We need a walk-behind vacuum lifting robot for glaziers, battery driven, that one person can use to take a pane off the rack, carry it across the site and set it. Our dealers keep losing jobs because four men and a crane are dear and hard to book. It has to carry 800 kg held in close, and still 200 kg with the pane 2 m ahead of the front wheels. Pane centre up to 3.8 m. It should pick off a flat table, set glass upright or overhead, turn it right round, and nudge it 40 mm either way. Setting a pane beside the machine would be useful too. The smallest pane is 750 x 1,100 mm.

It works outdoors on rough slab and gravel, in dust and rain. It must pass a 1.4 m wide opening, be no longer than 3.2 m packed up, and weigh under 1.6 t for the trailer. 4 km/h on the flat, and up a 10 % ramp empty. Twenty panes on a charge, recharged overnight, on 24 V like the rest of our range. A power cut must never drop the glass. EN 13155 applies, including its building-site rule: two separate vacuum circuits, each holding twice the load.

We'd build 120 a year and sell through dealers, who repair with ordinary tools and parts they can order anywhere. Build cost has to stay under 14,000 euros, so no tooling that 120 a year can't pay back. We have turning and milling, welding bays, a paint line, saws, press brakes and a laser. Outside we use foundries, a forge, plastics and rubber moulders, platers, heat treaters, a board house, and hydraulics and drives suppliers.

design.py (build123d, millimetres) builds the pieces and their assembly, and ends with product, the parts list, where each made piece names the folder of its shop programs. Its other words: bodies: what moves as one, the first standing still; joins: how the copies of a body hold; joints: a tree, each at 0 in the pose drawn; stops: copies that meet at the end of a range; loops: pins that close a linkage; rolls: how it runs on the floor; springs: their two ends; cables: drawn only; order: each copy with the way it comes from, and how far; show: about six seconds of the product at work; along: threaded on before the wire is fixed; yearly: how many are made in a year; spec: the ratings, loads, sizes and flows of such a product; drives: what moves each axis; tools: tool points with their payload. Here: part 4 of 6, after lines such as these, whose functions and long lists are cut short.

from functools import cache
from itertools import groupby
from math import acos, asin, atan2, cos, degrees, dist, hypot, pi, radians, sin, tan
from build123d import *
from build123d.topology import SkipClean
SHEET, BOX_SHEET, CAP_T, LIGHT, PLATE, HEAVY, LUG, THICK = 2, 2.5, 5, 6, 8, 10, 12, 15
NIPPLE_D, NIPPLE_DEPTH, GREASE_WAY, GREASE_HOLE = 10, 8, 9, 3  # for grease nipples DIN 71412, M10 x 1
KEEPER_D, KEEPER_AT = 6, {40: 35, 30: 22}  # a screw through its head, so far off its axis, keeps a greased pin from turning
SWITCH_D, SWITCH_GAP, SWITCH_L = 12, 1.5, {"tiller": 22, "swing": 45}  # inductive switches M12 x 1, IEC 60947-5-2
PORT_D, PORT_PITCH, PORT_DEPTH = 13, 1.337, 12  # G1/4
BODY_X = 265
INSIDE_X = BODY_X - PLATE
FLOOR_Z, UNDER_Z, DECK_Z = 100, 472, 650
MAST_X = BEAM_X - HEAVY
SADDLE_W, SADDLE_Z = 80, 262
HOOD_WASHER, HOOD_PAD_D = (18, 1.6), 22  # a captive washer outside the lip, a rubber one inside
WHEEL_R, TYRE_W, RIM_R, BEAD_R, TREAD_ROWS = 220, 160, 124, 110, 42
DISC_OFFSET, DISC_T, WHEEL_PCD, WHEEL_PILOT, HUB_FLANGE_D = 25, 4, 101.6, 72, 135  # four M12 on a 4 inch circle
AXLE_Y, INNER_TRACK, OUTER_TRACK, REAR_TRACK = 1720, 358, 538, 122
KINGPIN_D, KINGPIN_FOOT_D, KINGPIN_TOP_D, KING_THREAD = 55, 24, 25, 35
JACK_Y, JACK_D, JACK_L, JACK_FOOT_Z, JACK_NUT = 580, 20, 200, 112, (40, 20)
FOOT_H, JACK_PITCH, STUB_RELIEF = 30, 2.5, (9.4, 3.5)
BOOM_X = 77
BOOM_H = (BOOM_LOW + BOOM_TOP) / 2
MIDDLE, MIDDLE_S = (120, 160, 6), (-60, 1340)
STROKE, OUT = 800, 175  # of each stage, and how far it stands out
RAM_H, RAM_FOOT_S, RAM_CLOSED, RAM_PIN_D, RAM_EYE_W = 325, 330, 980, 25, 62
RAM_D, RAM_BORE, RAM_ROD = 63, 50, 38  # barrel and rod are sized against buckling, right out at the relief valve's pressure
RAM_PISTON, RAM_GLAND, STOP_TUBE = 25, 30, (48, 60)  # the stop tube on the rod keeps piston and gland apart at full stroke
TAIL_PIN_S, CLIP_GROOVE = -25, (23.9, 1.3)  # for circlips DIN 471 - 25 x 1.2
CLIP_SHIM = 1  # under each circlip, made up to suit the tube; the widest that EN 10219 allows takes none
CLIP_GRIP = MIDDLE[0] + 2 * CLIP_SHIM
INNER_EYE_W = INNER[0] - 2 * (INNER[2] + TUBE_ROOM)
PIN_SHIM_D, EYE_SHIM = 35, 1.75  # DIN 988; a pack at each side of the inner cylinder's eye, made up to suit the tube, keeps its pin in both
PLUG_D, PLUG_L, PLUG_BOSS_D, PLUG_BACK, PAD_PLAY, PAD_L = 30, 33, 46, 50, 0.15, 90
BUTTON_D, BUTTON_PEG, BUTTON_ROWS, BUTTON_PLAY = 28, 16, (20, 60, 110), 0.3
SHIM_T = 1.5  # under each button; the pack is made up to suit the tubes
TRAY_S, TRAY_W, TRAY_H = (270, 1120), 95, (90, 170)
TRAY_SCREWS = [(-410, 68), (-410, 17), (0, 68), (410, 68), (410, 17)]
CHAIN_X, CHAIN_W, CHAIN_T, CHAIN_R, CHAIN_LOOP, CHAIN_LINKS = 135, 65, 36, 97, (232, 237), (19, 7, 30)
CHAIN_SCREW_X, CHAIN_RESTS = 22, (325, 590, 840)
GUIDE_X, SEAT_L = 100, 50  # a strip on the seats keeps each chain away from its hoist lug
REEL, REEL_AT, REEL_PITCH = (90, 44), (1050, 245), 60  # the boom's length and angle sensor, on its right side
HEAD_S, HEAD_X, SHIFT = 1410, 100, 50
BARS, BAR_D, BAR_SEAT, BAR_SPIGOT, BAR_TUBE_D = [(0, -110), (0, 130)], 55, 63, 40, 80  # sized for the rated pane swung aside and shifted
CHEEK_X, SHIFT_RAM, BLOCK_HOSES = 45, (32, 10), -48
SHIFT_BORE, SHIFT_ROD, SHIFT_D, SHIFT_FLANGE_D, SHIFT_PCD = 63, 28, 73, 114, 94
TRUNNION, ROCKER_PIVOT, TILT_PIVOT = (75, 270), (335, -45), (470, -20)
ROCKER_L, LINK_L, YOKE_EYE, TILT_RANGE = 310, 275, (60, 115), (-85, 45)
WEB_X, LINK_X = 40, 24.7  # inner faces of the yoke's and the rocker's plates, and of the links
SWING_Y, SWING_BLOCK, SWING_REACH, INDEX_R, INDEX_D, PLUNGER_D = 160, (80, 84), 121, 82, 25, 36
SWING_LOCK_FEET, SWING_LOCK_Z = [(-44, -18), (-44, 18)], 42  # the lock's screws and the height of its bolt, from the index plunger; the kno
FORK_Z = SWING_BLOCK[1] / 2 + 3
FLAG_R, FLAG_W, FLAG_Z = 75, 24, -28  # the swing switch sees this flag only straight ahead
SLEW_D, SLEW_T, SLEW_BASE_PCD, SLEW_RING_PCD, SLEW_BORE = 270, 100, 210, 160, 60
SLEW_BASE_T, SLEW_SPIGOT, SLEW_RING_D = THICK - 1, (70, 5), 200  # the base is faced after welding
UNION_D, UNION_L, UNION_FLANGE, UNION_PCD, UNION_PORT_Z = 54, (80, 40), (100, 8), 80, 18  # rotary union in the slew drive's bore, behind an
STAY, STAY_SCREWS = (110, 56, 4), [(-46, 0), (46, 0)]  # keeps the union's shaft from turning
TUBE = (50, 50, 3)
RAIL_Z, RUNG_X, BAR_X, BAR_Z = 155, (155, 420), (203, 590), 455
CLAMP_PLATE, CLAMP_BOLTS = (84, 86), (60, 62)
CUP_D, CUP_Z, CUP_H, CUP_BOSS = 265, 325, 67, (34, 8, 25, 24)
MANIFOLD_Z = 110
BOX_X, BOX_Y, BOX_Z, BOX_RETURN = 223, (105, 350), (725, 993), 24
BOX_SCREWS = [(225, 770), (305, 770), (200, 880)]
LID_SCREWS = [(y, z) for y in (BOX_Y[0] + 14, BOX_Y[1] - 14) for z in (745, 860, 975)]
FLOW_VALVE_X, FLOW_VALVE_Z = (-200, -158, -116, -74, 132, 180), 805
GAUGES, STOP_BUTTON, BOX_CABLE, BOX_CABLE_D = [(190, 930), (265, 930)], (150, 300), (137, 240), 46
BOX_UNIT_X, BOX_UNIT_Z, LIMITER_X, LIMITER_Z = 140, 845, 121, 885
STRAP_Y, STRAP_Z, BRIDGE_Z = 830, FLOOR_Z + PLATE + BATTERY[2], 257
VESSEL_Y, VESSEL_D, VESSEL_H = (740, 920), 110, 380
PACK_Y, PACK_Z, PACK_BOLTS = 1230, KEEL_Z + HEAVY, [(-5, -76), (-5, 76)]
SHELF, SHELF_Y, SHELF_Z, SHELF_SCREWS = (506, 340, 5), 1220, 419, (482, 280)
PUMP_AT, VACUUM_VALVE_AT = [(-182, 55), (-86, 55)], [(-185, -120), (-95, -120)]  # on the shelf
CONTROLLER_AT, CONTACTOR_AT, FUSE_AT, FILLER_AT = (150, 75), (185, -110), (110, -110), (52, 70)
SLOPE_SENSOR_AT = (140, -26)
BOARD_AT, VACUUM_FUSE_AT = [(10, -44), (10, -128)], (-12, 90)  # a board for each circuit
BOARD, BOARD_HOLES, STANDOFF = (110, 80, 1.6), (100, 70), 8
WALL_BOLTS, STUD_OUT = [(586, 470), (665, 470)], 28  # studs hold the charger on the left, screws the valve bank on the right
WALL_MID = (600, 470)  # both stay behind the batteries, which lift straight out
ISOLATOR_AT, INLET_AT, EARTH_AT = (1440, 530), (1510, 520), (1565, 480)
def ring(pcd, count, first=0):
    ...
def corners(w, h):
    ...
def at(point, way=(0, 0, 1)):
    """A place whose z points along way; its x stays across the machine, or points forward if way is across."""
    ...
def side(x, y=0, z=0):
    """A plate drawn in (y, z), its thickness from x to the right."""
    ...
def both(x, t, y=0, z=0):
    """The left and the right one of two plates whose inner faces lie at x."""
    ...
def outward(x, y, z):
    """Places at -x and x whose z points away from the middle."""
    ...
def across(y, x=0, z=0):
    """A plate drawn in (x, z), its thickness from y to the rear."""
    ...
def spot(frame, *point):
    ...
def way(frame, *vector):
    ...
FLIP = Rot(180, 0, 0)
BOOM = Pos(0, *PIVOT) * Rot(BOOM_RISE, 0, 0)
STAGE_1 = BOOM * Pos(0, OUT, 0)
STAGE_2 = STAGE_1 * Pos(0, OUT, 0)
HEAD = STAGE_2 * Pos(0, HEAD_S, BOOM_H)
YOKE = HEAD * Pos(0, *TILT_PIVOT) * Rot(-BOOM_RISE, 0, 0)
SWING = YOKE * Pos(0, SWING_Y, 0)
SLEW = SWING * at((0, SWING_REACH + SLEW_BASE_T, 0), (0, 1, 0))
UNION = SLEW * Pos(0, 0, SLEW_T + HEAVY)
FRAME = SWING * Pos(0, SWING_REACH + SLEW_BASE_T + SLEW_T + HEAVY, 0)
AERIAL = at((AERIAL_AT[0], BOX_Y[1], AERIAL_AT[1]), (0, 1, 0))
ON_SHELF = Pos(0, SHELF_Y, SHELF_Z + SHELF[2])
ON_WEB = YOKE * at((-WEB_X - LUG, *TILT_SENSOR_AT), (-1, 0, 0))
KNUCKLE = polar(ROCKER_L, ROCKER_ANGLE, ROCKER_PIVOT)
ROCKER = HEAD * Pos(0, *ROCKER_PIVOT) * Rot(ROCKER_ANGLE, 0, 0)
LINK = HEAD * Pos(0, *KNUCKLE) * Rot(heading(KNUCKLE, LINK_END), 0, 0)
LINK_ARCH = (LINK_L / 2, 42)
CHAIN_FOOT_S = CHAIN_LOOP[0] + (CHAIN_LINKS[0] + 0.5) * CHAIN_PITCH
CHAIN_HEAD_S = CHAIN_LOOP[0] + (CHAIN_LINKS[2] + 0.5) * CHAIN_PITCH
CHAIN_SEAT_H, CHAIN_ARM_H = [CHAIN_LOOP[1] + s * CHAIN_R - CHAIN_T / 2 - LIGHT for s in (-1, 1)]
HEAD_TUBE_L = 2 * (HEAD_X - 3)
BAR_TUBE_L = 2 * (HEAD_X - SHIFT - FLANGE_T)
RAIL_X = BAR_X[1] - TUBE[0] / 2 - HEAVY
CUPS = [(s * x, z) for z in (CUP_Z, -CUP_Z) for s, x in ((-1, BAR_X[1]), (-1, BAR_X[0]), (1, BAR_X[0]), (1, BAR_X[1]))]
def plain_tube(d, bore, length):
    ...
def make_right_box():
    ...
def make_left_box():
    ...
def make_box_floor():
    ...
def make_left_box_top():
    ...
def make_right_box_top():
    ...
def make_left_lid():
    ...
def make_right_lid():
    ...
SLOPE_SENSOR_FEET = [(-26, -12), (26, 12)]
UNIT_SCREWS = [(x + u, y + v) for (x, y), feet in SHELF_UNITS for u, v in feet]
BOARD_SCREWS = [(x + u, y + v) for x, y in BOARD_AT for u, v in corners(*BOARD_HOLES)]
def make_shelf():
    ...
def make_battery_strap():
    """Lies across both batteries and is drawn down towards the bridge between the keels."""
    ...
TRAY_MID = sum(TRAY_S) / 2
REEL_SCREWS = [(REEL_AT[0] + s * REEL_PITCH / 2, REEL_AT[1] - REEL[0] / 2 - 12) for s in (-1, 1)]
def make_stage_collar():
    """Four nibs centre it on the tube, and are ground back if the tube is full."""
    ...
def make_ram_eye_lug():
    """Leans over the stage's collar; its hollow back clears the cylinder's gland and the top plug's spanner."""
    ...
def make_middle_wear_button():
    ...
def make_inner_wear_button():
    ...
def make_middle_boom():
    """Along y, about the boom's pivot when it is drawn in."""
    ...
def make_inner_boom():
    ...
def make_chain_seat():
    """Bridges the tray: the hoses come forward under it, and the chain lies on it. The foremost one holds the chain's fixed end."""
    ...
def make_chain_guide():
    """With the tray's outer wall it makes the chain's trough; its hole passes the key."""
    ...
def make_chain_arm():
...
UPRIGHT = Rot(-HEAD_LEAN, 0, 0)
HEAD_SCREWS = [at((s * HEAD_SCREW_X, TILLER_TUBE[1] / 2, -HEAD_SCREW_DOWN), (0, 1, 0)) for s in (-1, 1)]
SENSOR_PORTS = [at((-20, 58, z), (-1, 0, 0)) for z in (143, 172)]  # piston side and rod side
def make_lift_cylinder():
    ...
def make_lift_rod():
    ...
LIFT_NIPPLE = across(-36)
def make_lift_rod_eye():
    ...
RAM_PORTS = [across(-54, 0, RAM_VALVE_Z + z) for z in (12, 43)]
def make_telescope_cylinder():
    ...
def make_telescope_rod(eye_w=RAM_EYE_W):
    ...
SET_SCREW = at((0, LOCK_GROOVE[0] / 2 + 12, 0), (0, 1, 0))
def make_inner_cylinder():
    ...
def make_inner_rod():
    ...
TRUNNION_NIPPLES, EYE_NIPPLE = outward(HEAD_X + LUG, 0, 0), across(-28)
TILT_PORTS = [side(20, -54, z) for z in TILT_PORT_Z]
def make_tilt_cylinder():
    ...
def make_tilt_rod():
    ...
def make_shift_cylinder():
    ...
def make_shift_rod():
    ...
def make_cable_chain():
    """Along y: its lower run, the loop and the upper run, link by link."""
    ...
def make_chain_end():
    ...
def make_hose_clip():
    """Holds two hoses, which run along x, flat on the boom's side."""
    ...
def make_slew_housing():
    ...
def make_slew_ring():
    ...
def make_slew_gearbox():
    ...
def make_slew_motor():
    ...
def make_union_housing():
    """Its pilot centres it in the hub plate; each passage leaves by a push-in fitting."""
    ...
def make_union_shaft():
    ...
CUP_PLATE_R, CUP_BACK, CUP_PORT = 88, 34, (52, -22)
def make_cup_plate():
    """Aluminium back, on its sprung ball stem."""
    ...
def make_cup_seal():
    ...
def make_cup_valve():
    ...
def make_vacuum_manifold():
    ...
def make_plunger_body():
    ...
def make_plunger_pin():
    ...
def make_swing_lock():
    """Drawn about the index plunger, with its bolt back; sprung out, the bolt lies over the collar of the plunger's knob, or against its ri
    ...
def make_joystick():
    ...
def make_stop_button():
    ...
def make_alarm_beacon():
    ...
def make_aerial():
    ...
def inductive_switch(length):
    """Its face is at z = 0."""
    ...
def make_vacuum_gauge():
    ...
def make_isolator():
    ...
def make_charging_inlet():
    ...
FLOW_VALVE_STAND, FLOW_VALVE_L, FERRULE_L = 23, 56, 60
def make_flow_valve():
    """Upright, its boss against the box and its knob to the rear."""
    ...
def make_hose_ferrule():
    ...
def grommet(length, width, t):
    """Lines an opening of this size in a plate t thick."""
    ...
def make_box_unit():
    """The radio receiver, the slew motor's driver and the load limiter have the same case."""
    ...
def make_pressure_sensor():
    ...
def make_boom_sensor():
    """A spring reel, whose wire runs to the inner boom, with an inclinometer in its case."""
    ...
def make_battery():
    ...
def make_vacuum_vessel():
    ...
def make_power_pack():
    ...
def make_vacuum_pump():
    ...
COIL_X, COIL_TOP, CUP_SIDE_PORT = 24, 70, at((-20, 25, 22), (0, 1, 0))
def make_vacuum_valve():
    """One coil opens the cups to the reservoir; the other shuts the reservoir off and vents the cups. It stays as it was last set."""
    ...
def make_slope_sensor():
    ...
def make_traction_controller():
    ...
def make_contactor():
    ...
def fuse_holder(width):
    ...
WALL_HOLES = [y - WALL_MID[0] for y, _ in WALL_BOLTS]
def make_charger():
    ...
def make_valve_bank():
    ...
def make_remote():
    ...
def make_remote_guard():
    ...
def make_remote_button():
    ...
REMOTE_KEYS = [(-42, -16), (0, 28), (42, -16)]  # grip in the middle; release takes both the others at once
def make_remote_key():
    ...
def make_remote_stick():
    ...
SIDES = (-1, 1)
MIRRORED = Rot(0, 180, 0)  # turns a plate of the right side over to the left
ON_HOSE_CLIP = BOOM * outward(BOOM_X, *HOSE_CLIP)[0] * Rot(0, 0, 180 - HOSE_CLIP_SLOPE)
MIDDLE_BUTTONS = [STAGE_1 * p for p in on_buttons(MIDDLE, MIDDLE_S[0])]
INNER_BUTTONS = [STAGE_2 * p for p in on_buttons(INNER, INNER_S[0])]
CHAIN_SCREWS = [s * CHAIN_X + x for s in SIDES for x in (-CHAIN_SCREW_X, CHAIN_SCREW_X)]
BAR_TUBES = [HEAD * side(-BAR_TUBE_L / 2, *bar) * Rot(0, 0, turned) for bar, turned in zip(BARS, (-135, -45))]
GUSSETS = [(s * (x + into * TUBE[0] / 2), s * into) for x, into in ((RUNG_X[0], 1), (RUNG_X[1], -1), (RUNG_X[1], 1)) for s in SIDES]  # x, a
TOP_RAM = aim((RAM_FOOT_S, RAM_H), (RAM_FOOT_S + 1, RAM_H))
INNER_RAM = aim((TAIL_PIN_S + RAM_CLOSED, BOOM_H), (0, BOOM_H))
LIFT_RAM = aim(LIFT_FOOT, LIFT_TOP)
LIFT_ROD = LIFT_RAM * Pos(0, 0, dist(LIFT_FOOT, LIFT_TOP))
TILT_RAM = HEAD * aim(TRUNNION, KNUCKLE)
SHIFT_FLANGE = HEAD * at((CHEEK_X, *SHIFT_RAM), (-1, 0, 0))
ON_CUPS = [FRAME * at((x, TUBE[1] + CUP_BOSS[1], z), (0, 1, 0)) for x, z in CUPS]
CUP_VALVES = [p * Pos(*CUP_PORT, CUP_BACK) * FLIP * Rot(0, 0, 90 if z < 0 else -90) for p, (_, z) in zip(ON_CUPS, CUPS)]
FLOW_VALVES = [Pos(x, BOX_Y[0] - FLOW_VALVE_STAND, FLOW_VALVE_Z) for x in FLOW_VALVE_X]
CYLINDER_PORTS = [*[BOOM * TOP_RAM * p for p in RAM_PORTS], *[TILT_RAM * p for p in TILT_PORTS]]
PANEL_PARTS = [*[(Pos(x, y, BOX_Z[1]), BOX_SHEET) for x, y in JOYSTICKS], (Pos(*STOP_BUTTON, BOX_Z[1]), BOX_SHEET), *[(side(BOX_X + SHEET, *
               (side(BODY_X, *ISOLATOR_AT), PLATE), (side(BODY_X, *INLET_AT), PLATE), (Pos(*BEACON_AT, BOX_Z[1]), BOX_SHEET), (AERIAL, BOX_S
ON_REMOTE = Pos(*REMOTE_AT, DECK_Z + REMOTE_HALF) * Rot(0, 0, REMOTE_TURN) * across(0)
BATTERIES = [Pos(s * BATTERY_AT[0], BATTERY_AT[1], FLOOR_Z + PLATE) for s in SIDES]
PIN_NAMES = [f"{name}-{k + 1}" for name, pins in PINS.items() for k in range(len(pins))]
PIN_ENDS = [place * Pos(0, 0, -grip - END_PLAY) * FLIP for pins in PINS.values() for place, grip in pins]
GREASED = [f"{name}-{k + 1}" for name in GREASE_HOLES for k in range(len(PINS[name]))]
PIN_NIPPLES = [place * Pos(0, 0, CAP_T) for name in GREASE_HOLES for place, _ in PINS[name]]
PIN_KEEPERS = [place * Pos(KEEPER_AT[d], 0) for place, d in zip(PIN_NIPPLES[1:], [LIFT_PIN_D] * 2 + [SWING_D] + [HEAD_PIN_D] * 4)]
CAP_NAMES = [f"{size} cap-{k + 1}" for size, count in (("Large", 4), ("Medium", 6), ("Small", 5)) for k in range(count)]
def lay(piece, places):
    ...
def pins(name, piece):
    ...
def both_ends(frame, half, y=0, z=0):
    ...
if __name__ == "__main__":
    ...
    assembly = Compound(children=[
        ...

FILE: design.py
        *lay(button_screw(6, 12), [p for s, h in TRAY_SCREWS for p in both_ends(BOOM, BOOM_X + SHEET, TRAY_MID + s, TRAY_H[0] + h)]),  # Tray screw
        *lay(make_chain_seat(), [BOOM * Pos(0, s, CHAIN_SEAT_H) * p for s in (CHAIN_FOOT_S, *CHAIN_RESTS) for p in (Rot(0, 0, 180), Pos())]),  # Chain seat
        *lay(make_chain_guide(), [BOOM * p for p in both(GUIDE_X - SHEET, SHEET)]),  # Chain guide
        ON_HOSE_CLIP * make_hose_clip(),  # Hose clip-1
        ON_HOSE_CLIP * Pos(0, 0, SHEET) * button_screw(6, 10),  # Hose clip screw-1
        *lay(make_cable_chain(), [BOOM * Pos(s * CHAIN_X, 0, 0) for s in SIDES]),  # Cable chain
        *lay(make_chain_end(), [BOOM * Pos(s * CHAIN_X, CHAIN_HEAD_S, CHAIN_ARM_H + LIGHT) for s in SIDES]),  # Cable chain end
        *lay(button_screw(6, 10), [BOOM * Pos(x, s, CHAIN_LOOP[1] + h - CHAIN_T / 2 + 3) for s, h in ((CHAIN_FOOT_S, -CHAIN_R), (CHAIN_HEAD_S, CHAIN_R)) for x in CHAIN_SCREWS]),  # Chain screw
        BOOM * side(BOOM_X, *REEL_AT) * make_boom_sensor(),  # Boom sensor-1
        *lay(cap_screw(6, 12), [BOOM * side(BOOM_X + CAP_T, *p) for p in REEL_SCREWS]),  # Sensor screw
        # lift and telescope
        LIFT_RAM * make_lift_cylinder(),  # Lift cylinder-1
        *lay(make_pressure_sensor(), [LIFT_RAM * p for p in SENSOR_PORTS]),  # Pressure sensor
        LIFT_ROD * make_lift_rod(),  # Lift rod-1
        LIFT_ROD * make_lift_rod_eye(),  # Lift rod eye-1
        BOOM * TOP_RAM * make_telescope_cylinder(),  # Telescope cylinder-1
        STAGE_1 * TOP_RAM * Pos(0, 0, RAM_CLOSED) * make_telescope_rod(),  # Telescope rod-1
        STAGE_2 * INNER_RAM * make_inner_cylinder(),  # Inner cylinder-1
        STAGE_1 * INNER_RAM * Pos(0, 0, RAM_CLOSED) * make_inner_rod(),  # Inner rod-1
        STAGE_1 * make_middle_boom(),  # Middle boom-1
        STAGE_1 * across(MIDDLE_S[1], 0, BOOM_H) * make_stage_collar(),  # Stage collar-1
        *lay(make_ram_eye_lug(), [STAGE_1 * p for p in both((RAM_EYE_W + 1) / 2, LUG, RAM_FOOT_S + RAM_CLOSED, RAM_H)]),  # Ram eye lug
        *lay(make_middle_wear_button(), [p * Pos(0, 0, SHIM_T) for p in MIDDLE_BUTTONS]),  # Middle wear button
        STAGE_1 * side(0, TAIL_PIN_S, BOOM_H) * make_middle_pin(),  # Middle pin-1
        STAGE_2 * make_inner_boom(),  # Inner boom-1
        *lay(make_inner_wear_button(), [p * Pos(0, 0, SHIM_T) for p in INNER_BUTTONS]),  # Inner wear button
        *lay(plain_tube(BUTTON_D, BUTTON_PEG + 1, SHIM_T), MIDDLE_BUTTONS + INNER_BUTTONS),  # Button shim
        STAGE_2 * side(0, TAIL_PIN_S + RAM_CLOSED, BOOM_H) * make_inner_pin(),  # Inner pin-1
        *lay(plain_tube(PIN_SHIM_D, RAM_PIN_D + 0.1, EYE_SHIM), both_ends(STAGE_2, INNER_EYE_W / 2, TAIL_PIN_S + RAM_CLOSED, BOOM_H)),  # Eye shim
        *lay(plain_tube(PIN_SHIM_D, RAM_PIN_D + 0.1, CLIP_SHIM), both_ends(STAGE_1, MIDDLE[0] / 2, TAIL_PIN_S, BOOM_H)),  # Pin shim
        *lay(circlip(CLIP_GROOVE[0], 30, 1.2), both_ends(STAGE_1, CLIP_GRIP / 2 + 0.15, TAIL_PIN_S, BOOM_H)),  # Pin circlip
        STAGE_2 * INNER_RAM * SET_SCREW * make_set_screw(),  # Pin set screw-1
        # side shift
        HEAD * across(BLOCK_BACK) * make_block_back(),  # Block back-1
        *lay(make_block_cheek(), [HEAD * p for p in both(CHEEK_X - LUG, LUG)]),  # Block cheek
        *lay(make_bar_tube(), BAR_TUBES),  # Bar tube
        *lay(make_chain_arm(), [STAGE_2 * p for p in (Pos(0, 0, CHAIN_ARM_H + LIGHT) * MIRRORED, Pos(0, 0, CHAIN_ARM_H))]),  # Chain arm
        *lay(make_bar_bush(), [p for bar in BARS for p in both_ends(HEAD, BAR_TUBE_L / 2, *bar)]),  # Bar bush
        *lay(make_guide_bar(), [HEAD * side(0, *p) for p in BARS]),  # Guide bar
        SHIFT_FLANGE * make_shift_cylinder(),  # Shift cylinder-1
        SHIFT_FLANGE * Pos(0, 0, HEAD_X + CHEEK_X) * make_shift_rod(),  # Shift rod-1
        *lay(cap_screw(10, 25), [SHIFT_FLANGE * Pos(u, v, -LUG) * FLIP for u, v in ring(SHIFT_PCD, 4, 45)]),  # Shift screw
        SHIFT_FLANGE * Pos(0, 0, HEAD_X + CHEEK_X + LUG) * nut(20, 30, 18, 6),  # Shift rod nut-1
        # tilt
        HEAD * side(-HEAD_X - LUG) * make_left_head_plate(),  # Left head plate-1
        HEAD * side(HEAD_X) * make_right_head_plate(),  # Right head plate-1
        TILT_RAM * make_tilt_cylinder(),  # Tilt cylinder-1
        TILT_RAM * Pos(0, 0, dist(TRUNNION, KNUCKLE)) * make_tilt_rod(),  # Tilt rod-1
        *lay(make_head_tube(), [frame * side(-HEAD_TUBE_L / 2) for frame in (ROCKER, YOKE)]),  # Head tube
        *lay(make_head_bush(), [p for frame in (ROCKER, YOKE) for p in both_ends(frame, HEAD_TUBE_L / 2)]),  # Head bush
        *lay(make_rocker_plate(), [ROCKER * p for p in both(WEB_X, LUG)]),  # Rocker plate
        *lay(make_link_plate(), [LINK * p for p in both(LINK_X, LUG)]),  # Link plate
        LINK * side(-LINK_X, *LINK_ARCH) * make_link_spacer(),  # Link spacer-1
        *lay(make_link_bush(), [*[p for y in (0, LINK_L) for p in both_ends(LINK, LINK_X + LUG, y)], *[p * FLIP for p in both_ends(HEAD, HEAD_X, *TRUNNION)]]),  # Link bush
        *lay(make_yoke_web(), [YOKE * p for p in both(WEB_X, LUG)]),  # Yoke web
        ON_WEB * make_slope_sensor(),  # Tilt sensor-1
        # swing and rotation
        SWING * make_swing_block(),  # Swing block-1
        SWING * Pos(0, 0, SWING_BLOCK[1] / 2 - LUG) * make_index_plate(),  # Index plate-1
        SWING * Pos(0, 0, FLAG_Z) * make_swing_flag(),  # Swing flag-1
        SWING * Pos(0, 0, -FORK_Z - THICK) * make_lower_fork(),  # Lower fork-1
        SWING * Pos(0, FLAG_R, FLAG_Z - SWITCH_GAP) * FLIP * inductive_switch(SWITCH_L["swing"]),  # Swing switch-1
        SWING * Pos(0, FLAG_R, -FORK_Z - THICK) * FLIP * nut(SWITCH_D, 17, 4),  # Switch nut-2
        SWING * Pos(0, 0, FORK_Z) * make_upper_fork(),  # Upper fork-1
        SLEW * Pos(0, 0, -SLEW_BASE_T) * make_slew_base(),  # Slew base-1
        SWING * Pos(0, INDEX_R, FORK_Z + THICK) * make_plunger_body(),  # Index plunger-1
        SWING * Pos(0, INDEX_R, FORK_Z + THICK) * make_plunger_pin(),  # Index plunger pin-1
        SWING * Pos(0, INDEX_R, FORK_Z + THICK) * make_swing_lock(),  # Swing lock-1
        *lay(button_screw(5, 10), [*[ON_WEB * Pos(*p, 4) for p in SLOPE_SENSOR_FEET], *[SWING * Pos(x, INDEX_R + y, FORK_Z + THICK + 4) for x, y in SWING_LOCK_FEET]]),  # Head unit screw
        SLEW * make_slew_housing(),  # Slew housing-1
        SLEW * make_slew_ring(),  # Slew ring-1
        SLEW * make_slew_gearbox(),  # Slew gearbox-1
        SLEW * make_slew_motor(),  # Slew motor-1
        *lay(cap_screw(12, 30), [*[SLEW * Pos(u, v, -SLEW_BASE_T) * FLIP for u, v in ring(SLEW_BASE_PCD, 8, 22.5)], *[SLEW * Pos(u, v, SLEW_T + HEAVY) for u, v in ring(SLEW_RING_PCD, 8, 22.5)]]),  # Slew screw
        UNION * make_union_housing(),  # Rotary union-1
        UNION * make_union_shaft(),  # Rotary union shaft-1
        *lay(cap_screw(5, 16), [UNION * Pos(u, v, UNION_FLANGE[1]) for u, v in ring(UNION_PCD, 4, 45)]),  # Union screw
        SLEW * Pos(0, 0, -SLEW_BASE_T) * FLIP * make_union_stay(),  # Union stay-1
        *lay(cap_screw(6, 12), [SLEW * Pos(*p, -SLEW_BASE_T - STAY[2]) * FLIP for p in STAY_SCREWS]),  # Stay screw
        # suction frame
        FRAME * across(0) * make_hub_plate(),  # Hub plate-1
        *lay(make_rail(), [FRAME * Pos(0, TUBE[1] / 2, s * RAIL_Z) * Rot(0, 90, 0) for s in SIDES]),  # Rail
        *lay(make_rung(), [FRAME * Pos(s * x, TUBE[1] / 2, 0) for x in RUNG_X for s in SIDES]),  # Rung
        *lay(make_frame_gusset(), [FRAME * across((TUBE[1] + LIGHT) / 2, x, RAIL_Z - TUBE[0] / 2) * Rot(0, 0, 225 + 45 * into) for x, into in GUSSETS]),  # Frame gusset
        *lay(make_cup_stub(), [FRAME * Pos(s * BAR_X[0], TUBE[1] / 2, 0) * Rot(0, turned, 0) for turned in (0, 180) for s in SIDES]),  # Cup stub
        *lay(make_cup_bar(), [FRAME * Pos(s * BAR_X[1], TUBE[1] / 2, 0) for s in SIDES]),  # Cup bar
        *lay(make_bar_end(), [FRAME * at((x, TUBE[1] / 2, (BAR_Z - 4) * z / CUP_Z), (0, 0, z)) for x, z in CUPS]),  # Bar end
        *lay(make_cup_boss(), [p * Pos(0, 0, -CUP_BOSS[1]) for p in ON_CUPS]),  # Cup boss
        *lay(make_rail_flange(), [p for s in SIDES for p in both_ends(FRAME, RAIL_X, TUBE[1] / 2, s * RAIL_Z)]),  # Rail flange
        *lay(make_clamp_plate(), [p for s in SIDES for p in both_ends(FRAME, BAR_X[1] + TUBE[0] / 2, TUBE[1] / 2, s * RAIL_Z)]),  # Clamp plate
        *lay(cap_screw(8, 70), [p * Pos(u, v, HEAVY) for s in SIDES for p in both_ends(FRAME, BAR_X[1] + TUBE[0] / 2, TUBE[1] / 2, s * RAIL_Z) for u, v in corners(*CLAMP_BOLTS)]),  # Clamp screw
        *lay(make_cup_plate(), ON_CUPS),  # Suction cup plate
        *lay(make_cup_seal(), ON_CUPS),  # Suction cup
        *lay(make_cup_valve(), CUP_VALVES),  # Cup valve
        *lay(make_vacuum_manifold(), [FRAME * at((0, 0, s * MANIFOLD_Z), (0, 1, 0)) for s in SIDES]),  # Vacuum manifold
        *lay(cap_screw(5, 30), [FRAME * at((x, 20, s * MANIFOLD_Z), (0, 1, 0)) for s in SIDES for x in (-40, 40)]),  # Manifold screw
        # pins
        *pins("Pivot pin", make_pivot_pin()),  # Pivot pin
        *pins("Lift pin", make_lift_pin()),  # Lift pin
        *pins("Swing pin", make_swing_pin()),  # Swing pin
        *pins("Ram pin", make_ram_pin()),  # Ram pin
        *pins("Head pin", make_head_pin()),  # Head pin
        *pins("Link pin", make_link_pin()),  # Link pin
        *pins("Arm pin", make_arm_pin()),  # Arm pin
        *pins("Tiller pin", make_tiller_pin()),  # Tiller pin
        *lay(make_large_cap(), PIN_ENDS[:4]),  # Large cap
        *lay(make_medium_cap(), PIN_ENDS[4:10]),  # Medium cap
        *lay(make_small_cap(), PIN_ENDS[10:]),  # Small cap
        *lay(button_screw(8, 20), [p * Pos(0, 0, CAP_T) for p in PIN_ENDS]),  # Cap screw
        *lay(cap_screw(KEEPER_D, 12), PIN_KEEPERS),  # Pin keeper screw
        *lay(make_grease_nipple(), [*PIN_NIPPLES, *[p * BAR_NIPPLE for p in BAR_TUBES], *[TILT_RAM * p for p in (*TRUNNION_NIPPLES, Pos(0, 0, dist(TRUNNION, KNUCKLE)) * EYE_NIPPLE)], LIFT_ROD * LIFT_NIPPLE]),  # Grease nipple
        # boxes on the mast
        make_left_box(),  # Left box-1
        make_right_box(),  # Right box-1
        *lay(make_box_floor(), [Pos(0, 0, BOX_Z[0] + BOX_SHEET) * MIRRORED, Pos(0, 0, BOX_Z[0])]),  # Box floor
        Pos(0, 0, BOX_Z[1]) * MIRRORED * make_left_box_top(),  # Left box top-1
        Pos(0, 0, BOX_Z[1] - BOX_SHEET) * make_right_box_top(),  # Right box top-1
        *lay(grommet(BOX_CABLE_D, BOX_CABLE_D, BOX_SHEET), [Pos(s * BOX_CABLE[0], BOX_CABLE[1], BOX_Z[0]) for s in SIDES]),  # Box grommet
        side(-BOX_X - SHEET) * make_left_lid(),  # Left lid-1
        side(BOX_X) * make_right_lid(),  # Right lid-1
        *lay(nut(5, 9, 4), [p * FLIP for y, z in LID_SCREWS for p in outward(BOX_X - BOX_SHEET, y, z)]),  # Weld nut
        *lay(button_screw(5, 10), [p for y, z in LID_SCREWS for p in outward(BOX_X + SHEET, y, z)]),  # Lid screw
        *lay(cap_screw(8, 12), [p for y, z in BOX_SCREWS for p in outward(MAST_X + BOX_SHEET, y, z)]),  # Box screw
        *lay(make_joystick(), [p for p, _ in PANEL_PARTS[:3]]),  # Joystick
        PANEL_PARTS[3][0] * make_stop_button(),  # Emergency stop button-1
        *lay(make_vacuum_gauge(), [p for p, _ in PANEL_PARTS[4:6]]),  # Vacuum gauge
        PANEL_PARTS[6][0] * make_isolator(),  # Battery isolator-1
        PANEL_PARTS[7][0] * make_charging_inlet(),  # Charging inlet-1
        PANEL_PARTS[8][0] * make_alarm_beacon(),  # Alarm beacon-1
        AERIAL * make_aerial(),  # Aerial-1
        *lay(nut(22, 27, 5), [p * Pos(0, 0, -t) * FLIP for p, t in PANEL_PARTS]),  # Panel nut
        Pos(-BOX_UNIT_X, BOX_Y[1] - BOX_SHEET, BOX_UNIT_Z) * make_box_unit(),  # Radio receiver-1
        Pos(BOX_UNIT_X, BOX_Y[1] - BOX_SHEET, BOX_UNIT_Z) * make_box_unit(),  # Slew motor driver-1
        Pos(LIMITER_X, BOX_Y[0] + BOX_SHEET, LIMITER_Z) * Rot(0, 0, 180) * make_box_unit(),  # Load limiter-1
        *lay(button_screw(5, 10), [*[at((s * BOX_UNIT_X + x, BOX_Y[1], BOX_UNIT_Z), (0, 1, 0)) for s in SIDES for x in (-35, 35)], *[across(BOX_Y[0], LIMITER_X + x, LIMITER_Z) for x in (-35, 35)]]),  # Box unit screw
        *lay(make_flow_valve(), FLOW_VALVES),  # Flow valve
        *lay(make_hose_ferrule(), [p * end * Pos(0, 0, FLOW_VALVE_L / 2) for end in (Pos(), FLIP) for p in FLOW_VALVES] + CYLINDER_PORTS),  # Hose ferrule
        *lay(button_screw(6, 12), [at((x, BOX_Y[0] + BOX_SHEET, FLOW_VALVE_Z), (0, 1, 0)) for x in FLOW_VALVE_X]),  # Flow valve screw
        ON_REMOTE * make_remote(),  # Remote-1
        ON_REMOTE * make_remote_guard(),  # Remote guard-1
        ON_REMOTE * Pos(0, 0, 62) * make_remote_button(),  # Remote stop button-1
        *lay(make_remote_stick(), [ON_REMOTE * Pos(s * 42, 8, 62) for s in SIDES]),  # Remote stick
        *lay(make_remote_key(), [ON_REMOTE * Pos(*p, 62) for p in REMOTE_KEYS]),  # Remote key
        # under the hood
        *lay(make_battery(), BATTERIES),  # Battery
        Pos(0, STRAP_Y, STRAP_Z) * make_battery_strap(),  # Battery strap-1
        *lay(cap_screw(8, 80), [Pos(s * 40, STRAP_Y, STRAP_Z + LIGHT) for s in SIDES]),  # Strap screw
        *lay(make_vacuum_vessel(), [Pos(0, y, FLOOR_Z + PLATE) for y in VESSEL_Y]),  # Vacuum reservoir
        *lay(cap_screw(12, 20), [Pos(0, y, FLOOR_Z) * FLIP for y in VESSEL_Y]),  # Reservoir screw
        Pos(0, PACK_Y, PACK_Z) * make_power_pack(),  # Power pack-1
        *lay(cap_screw(10, 20), [Pos(x, PACK_Y + y, PACK_Z + PLATE) for x, y in PACK_BOLTS]),  # Pack screw
        side(-INSIDE_X, *WALL_MID) * make_charger(),  # Charger-1

        at((INSIDE_X, *WALL_MID), (-1, 0, 0)) * make_valve_bank(),  # Valve bank-1
        *lay(cap_screw(8, 20), [side(BODY_X, *bolt) for bolt in WALL_BOLTS]),  # Wall screw
        *lay(make_charger_stud(), [outward(BODY_X + STUD_OUT, *bolt)[0] for bolt in WALL_BOLTS]),  # Charger stud
        *lay(nut(8, 13, 6.8), [outward(BODY_X, *bolt)[0] for bolt in WALL_BOLTS]),  # Charger nut
        at((INSIDE_X, *EARTH_AT), (-1, 0, 0)) * button_screw(6, 8),  # Earth screw-1
        Pos(0, SHELF_Y, SHELF_Z) * make_shelf(),  # Shelf-1
        *lay(button_screw(5, 10), [ON_SHELF * Pos(*p) for p in corners(*SHELF_SCREWS)]),  # Shelf screw
        *lay(make_vacuum_pump(), [ON_SHELF * Pos(*p) for p in PUMP_AT]),  # Vacuum pump
        *lay(make_vacuum_valve(), [ON_SHELF * Pos(*p) for p in VACUUM_VALVE_AT]),  # Vacuum valve
        *lay(make_pressure_sensor(), [ON_SHELF * Pos(*p) * CUP_SIDE_PORT for p in VACUUM_VALVE_AT]),  # Vacuum sensor
        ON_SHELF * Pos(*SLOPE_SENSOR_AT) * make_slope_sensor(),  # Slope sensor-1
        ON_SHELF * Pos(*CONTROLLER_AT) * make_traction_controller(),  # Traction controller-1
        ON_SHELF * Pos(*CONTACTOR_AT) * make_contactor(),  # Contactor-1
        ON_SHELF * Pos(*FUSE_AT) * fuse_holder(44),  # Main fuse-1
        ON_SHELF * Pos(*VACUUM_FUSE_AT) * fuse_holder(30),  # Vacuum fuse-1
        *lay(button_screw(5, 10), [ON_SHELF * Pos(*p, 4) for p in UNIT_SCREWS]),  # Unit screw
        *lay(make_vacuum_board(), [ON_SHELF * Pos(*p, STANDOFF) for p in BOARD_AT]),  # Vacuum board
        *lay(plain_tube(6, 3.2, STANDOFF), [ON_SHELF * Pos(*p) for p in BOARD_SCREWS]),  # Board spacer
        *lay(cap_screw(3, 14), [ON_SHELF * Pos(*p, STANDOFF + BOARD[2]) for p in BOARD_SCREWS]),  # Board screw
    ])


# ================================================================ the product
BLUE, BLACK, ZINC = "#0b8fd0 paint", "#17171a paint", "zinc steel"
S355, S235, DC01, ALLOY, BRONZE = "structural steel S355", "mild steel S235", "steel DC01", "alloy steel 42CrMo4", "phosphor bronze"
LEFT, RIGHT, AFT, FORE, BELOW, ABOVE = [-1, 0, 0], [1, 0, 0], [0, -1, 0], [0, 1, 0], [0, 0, -1], [0, 0, 1]
ALONG_BOOM, BOOM_UP = way(BOOM, 0, 1, 0), way(BOOM, 0, 0, 1)
BACK_BOOM = way(BOOM, 0, -1, 0)


def made(material, finish, *names):
    return {name: {"folder": name.lower().replace(" ", "_"), "material": material, "finish": finish} for name in names}


def standard(size, *names, **more):
    return {name: {"bought": size, **more} for name in names}


def unit(name, finish, material, grams, *threads, **more):
    return {"bought": name, "finish": finish, "material": material, "grams": grams, **({"threads": list(threads)} if threads else {}), **more}


def thread(d, pitch, start, end, male=False):
    return {"male": male, "d": d, "pitch": pitch, "from": list(start), "to": list(end)}


def n(name, *numbers):
    """Copies of a piece by their numbers."""
    return [f"{name}-{k}" for k in numbers]


def every(name, last, first=1, step=1):
    return n(name, *range(first, last + 1, step))


def join(how, copy, *others):
    return [[copy, other, how] for other in others]


def put(copies, origin=None, travel=None, **more):
    step = {"put": [copies] if isinstance(copies, str) else list(copies), **more}
    return {**step, "from": origin, "travel": travel} if origin else step


def pair(name, first, travel):
    """A left and a right copy, each from its own side."""
    return [put(n(name, first), LEFT, travel), put(n(name, first + 1), RIGHT, travel)]


def group(name, *steps):
    return {"group": name, "steps": list(steps)}


def pinned(pin):
    """The pin, its cap and the cap's screw, and a greased pin's nipple and keeper screws."""
    k, g = PIN_NAMES.index(pin), GREASED.index(pin) if pin in GREASED else None
    on_head = [] if g is None else [f"Grease nipple-{g + 1}", *(n("Pin keeper screw", g) if g else n("Keeper screw", 1, 2))]
    return [pin, CAP_NAMES[k], f"Cap screw-{k + 1}", *on_head]


def pin_in(pin, travel, origin=RIGHT):
    _, cap, screw, *on_head = pinned(pin)
    far = [-v for v in origin]
    return [put(pin, origin, travel), *[put(copy, origin, 30) for copy in on_head], put(cap, far, 30), put(screw, far, 40)]


def each_along(name, places, travel, first=1):
    """Copies that each come down their own z."""
    return [put(f"{name}-{first + k}", way(place, 0, 0, 1), travel) for k, place in enumerate(places)]


TRANSAXLE = "transaxle: 24 V 1.5 kW 6 N m motor, gearbox 40:1, differential, encoder, spring brake 20 N m; 55 mm half shafts, axle load 3000 kg"
WHEEL = "turf wheel 440 x 160, 10 ply, 750 kg, 4 on 101.6"
TILLER_UNIT = "tiller head 24 V with throttle, belly button, horn and key switch"
LIFT_UNIT = "hydraulic cylinder, bore 80, rod 45, stroke 480, 150 bar, with bushed eyes, counterbalance valve and two G1/4 gauge ports"
RAM_UNIT = f"hydraulic cylinder, bore {RAM_BORE}, rod {RAM_ROD}, stroke {STROKE}, 150 bar, barrel {RAM_D} outside, with stop tube {STOP_TUBE[1]} long, holding valve"
TILT_UNIT = "trunnion hydraulic cylinder, bore 70, rod 35, stroke 350, 150 bar, with holding valves, bushed eye and grease ways"
SHIFT_UNIT = "flange hydraulic cylinder, bore 63, rod 28, stroke 100, 150 bar"
SLEW_UNIT = "self-locking worm slew drive, 7 inch, 73:1, with 40:1 gearbox and 24 V 250 W motor"
CUP_UNIT = "vacuum suction cup, 265 mm, on a sprung M16 ball stem"
CHAIN_UNIT = "energy chain 36 x 65, bend radius 97, with end brackets"
REMOTE_UNIT = "radio remote control with two proportional joysticks, stop button, grip key and two release keys"
UNION_UNIT = "flanged rotary union for vacuum on ball bearings, two separate passages of 8 mm, with push-in fittings for 10 mm tube"
PLUNGER_UNIT = "spring index plunger M36 x 2, hardened pin 25, its knob with a steel collar 16 long under a neck for a 6 mm lock bolt"


def nipple_thread(place, depth=NIPPLE_DEPTH):
    return thread(NIPPLE_D, 1, spot(place), spot(place, 0, 0, -depth))


def port_thread(place):
    return thread(PORT_D, PORT_PITCH, spot(place), spot(place, 0, 0, -PORT_DEPTH))


PORT_STUB = thread(PORT_D, PORT_PITCH, (0, 0, 0), (0, 0, -11), True)
PANEL_THREAD = thread(22, 1.5, (0, 0, 0), (0, 0, -40), True)
BOX_UNIT_THREADS = [thread(5, 0.8, (x, 0, 0), (x, -10, 0)) for x in (-35, 35)]
WALL_THREADS = [thread(8, 1.25, (x, 0, 0), (x, 0, 16)) for x in WALL_HOLES]
SHAFT_FACE = INNER_TRACK - DISC_OFFSET - AXLE_END

PIECES = {
    **made(S355, BLUE, "Floor plate", "Left side plate", "Right side plate", "Bulkhead", "Cross plate", "Cross web", "Nose plate", "Axle saddle", "Keel plate", "Lift boss", "Pack plate", "Strap bridge", "Spine plate", "Deck plate",
           "Tail plate", "Under plate", "Mast side", "Mast strap", "Pivot tube", "Arm bracket", "Inner arm", "Outer arm", "Arm sleeve", "Arm end", "Jack nut", "Boom side", "Boom top", "Boom bottom", "Boom back",
           "Boom bevel", "Boom collar", "Left hoist lug", "Right hoist lug", "Hoist bar", "Ram foot lug", "Head tube", "Rocker plate", "Link plate", "Link spacer", "Yoke web", "Swing block", "Index plate", "Lower fork", "Upper fork",
           "Slew base", "Hub plate", "Rail", "Rung", "Frame gusset", "Cup stub", "Cup bar", "Bar end", "Cup boss", "Rail flange", "Clamp plate", "Plug boss"),
    **made(S235, BLUE, "Ledge", "Battery stop", "Swing flag"),
    **made(S355, BLACK, "Wheel spacer", "Kingpin housing", "Steering stop", "Rear hub", "Tiller socket", "Tiller fork", "Tiller cheek", "Tiller tube", "Middle boom",
           "Inner boom", "Stage collar", "Ram eye lug", "Block back", "Block cheek", "Bar tube", "Chain arm", "Left head plate", "Right head plate"),
    **made(S235, BLACK, "Weight block", "Inner weight block", "Chain seat"),
    **made(DC01, BLACK, "Hood", "Hood brow", "Hood slope", "Hood nose", "Hood tip", "Chain tray", "Chain guide", "Left box", "Right box", "Box floor", "Left box top", "Right box top", "Left lid", "Right lid"),
    **made(S235, ZINC, "Rod cap", "Large cap", "Medium cap", "Small cap", "Shelf", "Battery strap", "Union stay"),
    **made("steel C45", ZINC, "Weight rod", "Jack screw"),
    **made(ALLOY, ZINC, "Pivot pin", "Lift pin", "Swing pin", "Ram pin", "Head pin", "Link pin", "Arm pin", "Tiller pin", "Middle pin", "Inner pin"),
    **made(ALLOY, BLACK, "Kingpin", "Rear axle"),
    **made(ALLOY, "chrome", "Guide bar"),
    **made(BRONZE, "bronze", "Pivot bush", "Bar bush", "Head bush", "Link bush", "Wear plug"),
    **made("acetal (POM)", "white plastic", "Middle wear button", "Inner wear button", "Boom wear pad", "Stage wear pad"),
    **made("aluminium 5052-H32", BLACK, "Rating plate"),
    **made("FR4", "green", "Vacuum board"),
    **standard("ISO7380 M5x10", "Lid screw", "Box unit screw", "Unit screw", "Shelf screw", "Cable clamp screw", "Head unit screw", finish=ZINC),
    **standard("ISO7380 M6x8", "Earth screw"),
    **standard("ISO7380 M6x10", "Hose clip screw", "Chain screw"),
    **standard("ISO7380 M6x12", "Tiller head screw", "Tray screw", "Flow valve screw"),
    **standard("ISO7380 M8x20", "Cap screw", finish=ZINC),
    **standard("ISO4762 M3x14", "Board screw"),
    **standard("ISO4762 M5x16", "Union screw"),
    **standard("ISO4762 M5x30", "Manifold screw"),
    **standard("ISO4762 M6x12", "Pin keeper screw", "Sensor screw", "Stay screw"),
    **standard("ISO4762 M8x12", "Box screw"),
    **standard("ISO4762 M8x16", "Keeper screw"),
    **standard("ISO4762 M8x20", "Wall screw"),
    **standard("ISO4762 M8x70", "Clamp screw", finish=ZINC),
    **standard("ISO4762 M8x80", "Strap screw"),
    **standard("ISO4762 M10x20", "Pack screw"),
    **standard("ISO4762 M10x25", "Shift screw"),
    **standard("ISO4762 M12x20", "Reservoir screw"),
    **standard("ISO4762 M12x30", "Rod screw", "Axle screw", "Spacer screw", "Slew screw", finish=ZINC),
    **standard("ROD M8x50", "Charger stud", finish=ZINC),
    **standard("ISO4032 M8", "Charger nut", finish=ZINC),
    **standard("ISO4026 M8x12", "Pin set screw"),
    **standard("ISO4017 M12x16", "Wheel bolt"),
    **standard("ISO10642 M10x20", "Housing screw"),
    **standard("ISO7089 M20", "Hub washer"),
    **standard("ISO7040 M20", "Hub nut", "Shift rod nut"),
    "Hood screw": unit("button head screw M6 x 16 with captive washer 18", ZINC, "steel", 7, thread(6, 1, (0, 0, 0), (0, 0, HOOD_WASHER[1] - 16), True)),
    "Hood pad": unit("self-adhesive rubber washer 11 x 22 x 3", "black rubber", "EPDM rubber", 1),
    "Battery end pad": unit("self-adhesive sponge strip 24 x 8, 100 long", "black rubber", "EPDM foam", 4),
    "Battery side pad": unit("self-adhesive sponge strip 24 x 6, 100 long", "black rubber", "EPDM foam", 3),
    "Hose clip": unit("P-clip for two 13 mm hoses", "black plastic", "PA6", 4),
    "Switch nut": unit("lock nut M12 x 1 for an inductive switch", "nickel", "brass", 4, thread(SWITCH_D, 1, (0, 0, 0), (0, 0, 4))),
    "Socket pin": unit("spring pin ISO 8752, 10 x 45", "blackened steel", "spring steel", 17),
    "Tiller stop pin": unit("spring pin ISO 8752, 12 x 60", "blackened steel", "spring steel", 33),
    "Stop peg": unit("spring pin ISO 8752, 12 x 20", "blackened steel", "spring steel", 11),
    "Upper gas spring pin": unit("spring pin ISO 8752, 8 x 60", "blackened steel", "spring steel", 14),
    "Lower gas spring pin": unit("spring pin ISO 8752, 8 x 45", "blackened steel", "spring steel", 11),
    "Rating plate rivet": unit("grooved drive rivet ISO 8746, 3 x 6", ZINC, "steel", 0.5),
    "Weld nut": unit("weld nut DIN 929, M5", "steel", "steel", 1.7, thread(5, 0.8, (0, 0, 0), (0, 0, 4))),
    "Plug lock nut": unit("lock nut KM6, M30 x 1.5", "steel", "steel", 43, thread(PLUG_D, 1.5, (0, 0, 0), (0, 0, 7))),
    "Grease nipple": unit("grease nipple DIN 71412 A, M10 x 1", ZINC, "steel", 7, thread(NIPPLE_D, 1, (0, 0, 0), (0, 0, -5.5), True)),
    "Button shim": unit("pack of shim rings 17 x 28, in steps of 0.25 up to 3", "stainless steel", "stainless steel", 4.6),
    "Pin shim": unit("pack of shim rings DIN 988, 25 x 35, in steps of 0.25 up to 1.5", "steel", "steel", 3.7),
    "Eye shim": unit("pack of shim rings DIN 988, 25 x 35, in steps of 0.25 up to 3", "steel", "steel", 6.4),
    "Transaxle": unit(TRANSAXLE, BLACK, "cast iron", 48000, *[thread(12, 1.75, (x, y, SADDLE_Z - WHEEL_R), (x, y, SADDLE_Z - WHEEL_R - 26)) for x, y in AXLE_PADS]),
    "Half shaft": unit(TRANSAXLE, "steel", "steel", 3600, *[thread(12, 1.75, (u, v, SHAFT_FACE), (u, v, SHAFT_FACE - LUG)) for u, v in ring(WHEEL_PCD, 4)]),
    "Tyre": unit(WHEEL, "#2b2a28 rubber", "rubber", 5200),
    "Rim": unit(WHEEL, "#dcd9cc paint", "steel", 3300),
    "Kingpin bearing cup": unit("tapered roller bearing 32008", "steel", "steel", 90),
    "Kingpin bearing cone": unit("tapered roller bearing 32008", "steel", "steel", 180),
    "Kingpin nut": unit("self-locking slotted nut GUK, M35 x 1.5", ZINC, "steel", 75, thread(KING_THREAD, 1.5, (0, 0, 0), (0, 0, 11))),
    "Kingpin seal": unit("radial shaft seal DIN 3760, 55 x 68 x 7, NBR", "black rubber", "NBR", 18),
    "Kingpin boot": unit("rubber bellows 35 / 84 x 40", "black rubber", "rubber", 45),
    "Hub bearing inner ring": unit("sealed double-row wheel bearing DAC306037", "steel", "steel", 190),
    "Hub bearing outer ring": unit("sealed double-row wheel bearing DAC306037", "steel", "steel", 240),
    "Hub circlip": unit("circlip DIN 472 - 60 x 2", "blackened steel", "spring steel", 11, flexible=True),
    "Pin circlip": unit("circlip DIN 471 - 25 x 1.2", "blackened steel", "spring steel", 2, flexible=True),
    "Gas spring": unit("gas spring 8/18, 700 N, stroke 45", BLACK, "steel", 160),
    "Tiller head": unit(TILLER_UNIT, "#2c2c2c plastic", "PA6-GF30", 1500, *[thread(6, 1, spot(UPRIGHT * p, 0, 0, -2.2), spot(UPRIGHT * p, 0, 0, -18)) for p in HEAD_SCREWS]),
    "Belly button": unit(TILLER_UNIT, "#d23a42 plastic", "PA6", 40),
    "Horn button": unit(TILLER_UNIT, "#f2a516 plastic", "PA6", 15),
    "Left throttle": unit(TILLER_UNIT, "#f2a516 plastic", "PA6", 35),
    "Right throttle": unit(TILLER_UNIT, "#f2a516 plastic", "PA6", 35),
    "Tiller box": unit(TILLER_UNIT, "#5c6268 plastic", "ABS", 220),
    "Cable clamp": unit("cable clamp for 8 mm cable, with M5 insert", "black plastic", "PA6", 5, thread(5, 0.8, (0, 0, 0), (0, 9, 0))),
    "Jack foot": unit("swivel levelling foot 68, M12, with pad", ZINC, "steel", 260, thread(12, 1.75, (0, 0, 0), (0, 0, -18))),
    "Foot pad": unit("swivel levelling foot 68, M12, with pad", "#9a4a30 plastic", "TPU", 35),
    "Handwheel": unit("spoked handwheel 62, M12", "chrome", "steel", 150, thread(12, 1.75, (0, 0, 0), (0, 0, 18))),
    "Lock pin": unit("ball lock pin 10 x 80", "stainless steel", "stainless steel", 60),
    "Cable chain": unit(CHAIN_UNIT, "#262422 plastic", "PA6-GF30", 2350),
    "Cable chain end": unit(CHAIN_UNIT, "#262422 plastic", "PA6-GF30", 30),
    "Lift cylinder": unit(LIFT_UNIT, BLACK, "steel", 14500, *[port_thread(p) for p in SENSOR_PORTS]),
    "Lift rod": unit(LIFT_UNIT, "chrome", "steel", 8500),
    "Lift rod eye": unit(LIFT_UNIT, BLACK, "steel", 1700, nipple_thread(LIFT_NIPPLE)),
    "Telescope cylinder": unit(RAM_UNIT, BLACK, "steel", 10200, *[port_thread(p) for p in RAM_PORTS]),
    "Telescope rod": unit(RAM_UNIT, "chrome", "steel", 9300),
    "Inner cylinder": unit(RAM_UNIT + " and wide eyes", BLACK, "steel", 10500, thread(8, 1.25, spot(SET_SCREW, 0, 0, 1), spot(SET_SCREW, 0, 0, -10.5))),
    "Inner rod": unit(RAM_UNIT + " and wide eyes", "chrome", "steel", 9600),
    "Tilt cylinder": unit(TILT_UNIT, BLACK, "steel", 11000, *[nipple_thread(p) for p in TRUNNION_NIPPLES], *[port_thread(p) for p in TILT_PORTS]),
    "Tilt rod": unit(TILT_UNIT, "chrome", "steel", 4900, nipple_thread(EYE_NIPPLE)),
    "Shift cylinder": unit(SHIFT_UNIT, BLACK, "steel", 3300),
    "Shift rod": unit(SHIFT_UNIT, "chrome", "steel", 1150, thread(20, 2.5, (0, 0, 0), (0, 0, LUG + 28), True)),
    "Index plunger": unit(PLUNGER_UNIT, ZINC, "steel", 230, thread(PLUNGER_D, 2, (0, 0, 0), (0, 0, -THICK), True)),
    "Index plunger pin": unit(PLUNGER_UNIT, "black plastic", "hardened steel", 330),
    "Slew housing": unit(SLEW_UNIT, BLUE, "cast iron", 13000, *[thread(12, 1.75, (u, v, 0), (u, v, 22)) for u, v in ring(SLEW_BASE_PCD, 8, 22.5)]),
    "Slew ring": unit(SLEW_UNIT, BLUE, "steel", 9000, *[thread(12, 1.75, (u, v, SLEW_T), (u, v, SLEW_T - 22)) for u, v in ring(SLEW_RING_PCD, 8, 22.5)]),
    "Slew gearbox": unit(SLEW_UNIT, "aluminium", "aluminium", 1400),
    "Slew motor": unit(SLEW_UNIT, BLACK, "steel", 2800),
    "Rotary union": unit(UNION_UNIT, "aluminium", "aluminium", 560),
    "Rotary union shaft": unit(UNION_UNIT, "stainless steel", "stainless steel", 1250),
    "Suction cup plate": unit(CUP_UNIT, "aluminium", "aluminium", 950, thread(16, 2, (0, 0, 0), (0, 0, -26), True), thread(10, 1, (*CUP_PORT, CUP_BACK), (*CUP_PORT, CUP_BACK + 10))),
    "Suction cup": unit(CUP_UNIT, "#e9e4da rubber", "silicone", 450),
    "Cup valve": unit("elbow shut-off valve M10 x 1 for 6 mm tube", "black plastic", "brass", 40, thread(10, 1, (0, 0, 0), (0, 0, -8), True)),
    "Vacuum manifold": unit("push-in manifold, 10 mm to 4 x 6 mm", "aluminium", "aluminium", 110),
    "Joystick": unit("two-axis proportional joystick 24 V, 22 mm bush", "black rubber", "PA6", 120, PANEL_THREAD),
    "Emergency stop button": unit("emergency stop button 24 V, 22 mm, 2 NC", "red plastic", "PA6", 70, PANEL_THREAD),
    "Vacuum gauge": unit("vacuum gauge 56 mm, -1 to 0 bar, bulkhead stem", "stainless steel", "stainless steel", 130, PANEL_THREAD),
    "Battery isolator": unit("battery isolator switch 24 V 300 A", "red plastic", "PA6", 190, PANEL_THREAD),
    "Charging inlet": unit("charger inlet 230 V with earth pin, 6 A fuse and cap", "black plastic", "PA6", 60, PANEL_THREAD),
    "Alarm beacon": unit("flashing beacon with sounder 24 V, 22 mm bush, two inputs and back-up cell; warns when either input goes dead", "#1fa3a3 plastic", "polycarbonate", 110, PANEL_THREAD),
    "Panel nut": unit("panel nut M22 x 1.5", ZINC, "steel", 10, thread(22, 1.5, (0, 0, 0), (0, 0, 5))),
    "Radio receiver": unit("radio receiver 24 V with 8 ramped PWM outputs and 6 switched outputs of 2 A, slew set point, enable relay, stop relay and aerial socket", "#f2a516 plastic", "ABS", 520, *BOX_UNIT_THREADS),
    "Aerial": unit("low-profile aerial 433 MHz, 22 mm bush, with coaxial lead", "black plastic", "ABS", 90, PANEL_THREAD),
    "Slew motor driver": unit("reversing DC motor driver 24 V 30 A with speed input and current limit", "aluminium", "aluminium", 480, *BOX_UNIT_THREADS),
    "Load limiter": unit("load moment limiter 24 V for two pressures, boom length and angle, tilt, slope, swing and four vacuum lines, with front and side chart, and relays for cut-out, creep, slope stop and swing lock", "dark grey plastic", "ABS", 560, *BOX_UNIT_THREADS),
    "Pressure sensor": unit("pressure transmitter 0 to 250 bar, G1/4, 24 V, 4 to 20 mA", "stainless steel", "stainless steel", 60, PORT_STUB),
    "Boom sensor": unit("draw-wire length sensor 2 m with inclinometer, 24 V", "black plastic", "PA6-GF30", 420),
    "Slope sensor": unit("two-axis inclinometer 10 degrees, 24 V", "black plastic", "PA6-GF30", 90),
    "Tilt sensor": unit("single-axis inclinometer 360 degrees, 24 V", "black plastic", "PA6-GF30", 90),
    "Swing lock": unit("locking solenoid 24 V 8 W, with a sprung bolt 6 mm thick, stroke 6", "blackened steel", "steel", 220),
    **{f"{name.title()} switch": unit(f"inductive switch M12 x 1, {length} long, range 4 mm, 24 V, normally open", "nickel", "brass", 25, thread(SWITCH_D, 1, (0, 0, 0), (0, 0, length), True)) for name, length in SWITCH_L.items()},
    "Vacuum sensor": unit("vacuum transmitter -1 to 0 bar, G1/4, 5 V, ratiometric", "stainless steel", "stainless steel", 60, PORT_STUB),
    "Flow valve": unit("flow control valve G1/4, 400 bar", "blackened steel", "steel", 330, thread(6, 1, (0, FLOW_VALVE_STAND, 0), (0, FLOW_VALVE_STAND - 12, 0)),
                       *[port_thread(end * Pos(0, 0, FLOW_VALVE_L / 2)) for end in (FLIP, Pos())]),
    "Hose ferrule": unit("crimped hose end G1/4", ZINC, "steel", 85, PORT_STUB),
    "Remote": unit(REMOTE_UNIT, "#f2a516 plastic", "ABS", 800),
    "Remote guard": unit(REMOTE_UNIT, "stainless steel", "stainless steel", 45),
    "Remote stop button": unit(REMOTE_UNIT, "red plastic", "PA6", 25),
    "Remote stick": unit(REMOTE_UNIT, "black rubber", "PA6", 30),
    "Remote key": unit(REMOTE_UNIT, "black rubber", "PA6", 2),
    "Battery": unit("AGM battery 12 V 120 Ah", "dark grey plastic", "lead", 32000),
    "Vacuum reservoir": unit("vacuum reservoir 3 L", BLACK, "steel", 2100, thread(12, 1.75, (0, 0, 0), (0, 0, 16))),
    "Power pack": unit("hydraulic power pack 24 V 2.2 kW, 7 L/min, 150 bar, 9 L tank, with start solenoid, relief valve and filter", BLACK, "steel", 24000),
    "Charger": unit("battery charger 230 V to 24 V 18 A", "aluminium", "aluminium", 2300, *WALL_THREADS),
    "Valve bank": unit("proportional valve bank, four 4/3 sections with pressure compensator, 0 to 7 L/min, 24 V 1.2 A", "blackened steel", "steel", 10500, *WALL_THREADS),
    "Vacuum pump": unit("two-stage diaphragm vacuum pump 24 V 60 W, 30 L/min, -90 kPa", "dark grey paint", "aluminium", 1500),
    "Vacuum valve": unit("vacuum valve block with water trap and filter, check valve, bistable 3/2 grip and release valve with two coils of 24 V 5 W, and reservoir switch that shuts at -83 kPa and opens at -79",
                         "aluminium", "aluminium", 620, port_thread(CUP_SIDE_PORT)),
    "Traction controller": unit("traction controller 24 V 250 A with braking ramp, brake output, and inputs for tiller switch, emergency reverse, creep and slope stop", "dark grey plastic", "aluminium", 1200),
    "Contactor": unit("contactor 24 V 300 A", "black plastic", "PA6", 640),
    "Main fuse": unit("fuse holder with a 300 A fuse and separate ways of 30 A, 25 A, 15 A and 5 A", "black plastic", "PA6", 210),
    "Vacuum fuse": unit("fuse holder with two 10 A fuses", "black plastic", "PA6", 90),
    "Bulkhead grommet": unit("oval rubber grommet 136 x 36 for 8 mm plate", "black rubber", "rubber", 25),
    "Box grommet": unit("rubber grommet 46 for 2.5 mm sheet", "black rubber", "rubber", 7),
    "Board spacer": unit("spacer sleeve 3.2 x 6 x 8", "brass", "brass", 1),
}
PIECES["Jack screw"]["threads"] = [thread(JACK_D, JACK_PITCH, (0, 0, 0), (0, 0, JACK_L), True)]
PIECES["Jack nut"]["threads"] = [thread(JACK_D, JACK_PITCH, (0, 0, 0), (0, 0, JACK_NUT[1]))]
PIECES["Wear plug"]["threads"] = [thread(PLUG_D, 1.5, (0, 0, 0), (0, 0, PLUG_L), True)]
PIECES["Plug boss"]["threads"] = [thread(PLUG_D, 1.5, (0, 0, 0), (0, 0, HEAVY))]

HANDS = ("left", "right")
LEGS = [f"{row} {hand}" for row in ("inner", "outer") for hand in HANDS]
ARM_NAMES = [*n("Inner arm", 1, 2), *n("Outer arm", 1, 2)]
TILLER_PARTS = ["Tiller head-1", "Belly button-1", "Horn button-1", "Left throttle-1", "Right throttle-1", "Tiller box-1"]
RAMS = {"first telescope": ["Telescope cylinder-1", "Telescope rod-1"], "second telescope": ["Inner cylinder-1", "Inner rod-1"]}
HOIST_LUGS = ["Left hoist lug-1", "Right hoist lug-1"]
PLUG_SET = ("Plug boss", "Wear plug", "Plug lock nut")
SLEW_FIXED = ["Slew housing-1", "Slew gearbox-1", "Slew motor-1"]
REMOTE_PARTS = ["Remote-1", "Remote guard-1", "Remote stop button-1", *n("Remote stick", 1, 2), *every("Remote key", 3)]


def wheel(k):
    return [f"Tyre-{k}", f"Rim-{k}"]


BODIES = {
    "chassis": ["Floor plate-1"],
    **{f"front wheels {hand}": [f"Half shaft-{k}", *wheel(k), *wheel(k + 2), f"Wheel spacer-{k}", *every("Spacer screw", 4 * k, 4 * k - 3), *every("Wheel bolt", 4 * k, 4 * k - 3)]
       for k, hand in enumerate(HANDS, 1)},
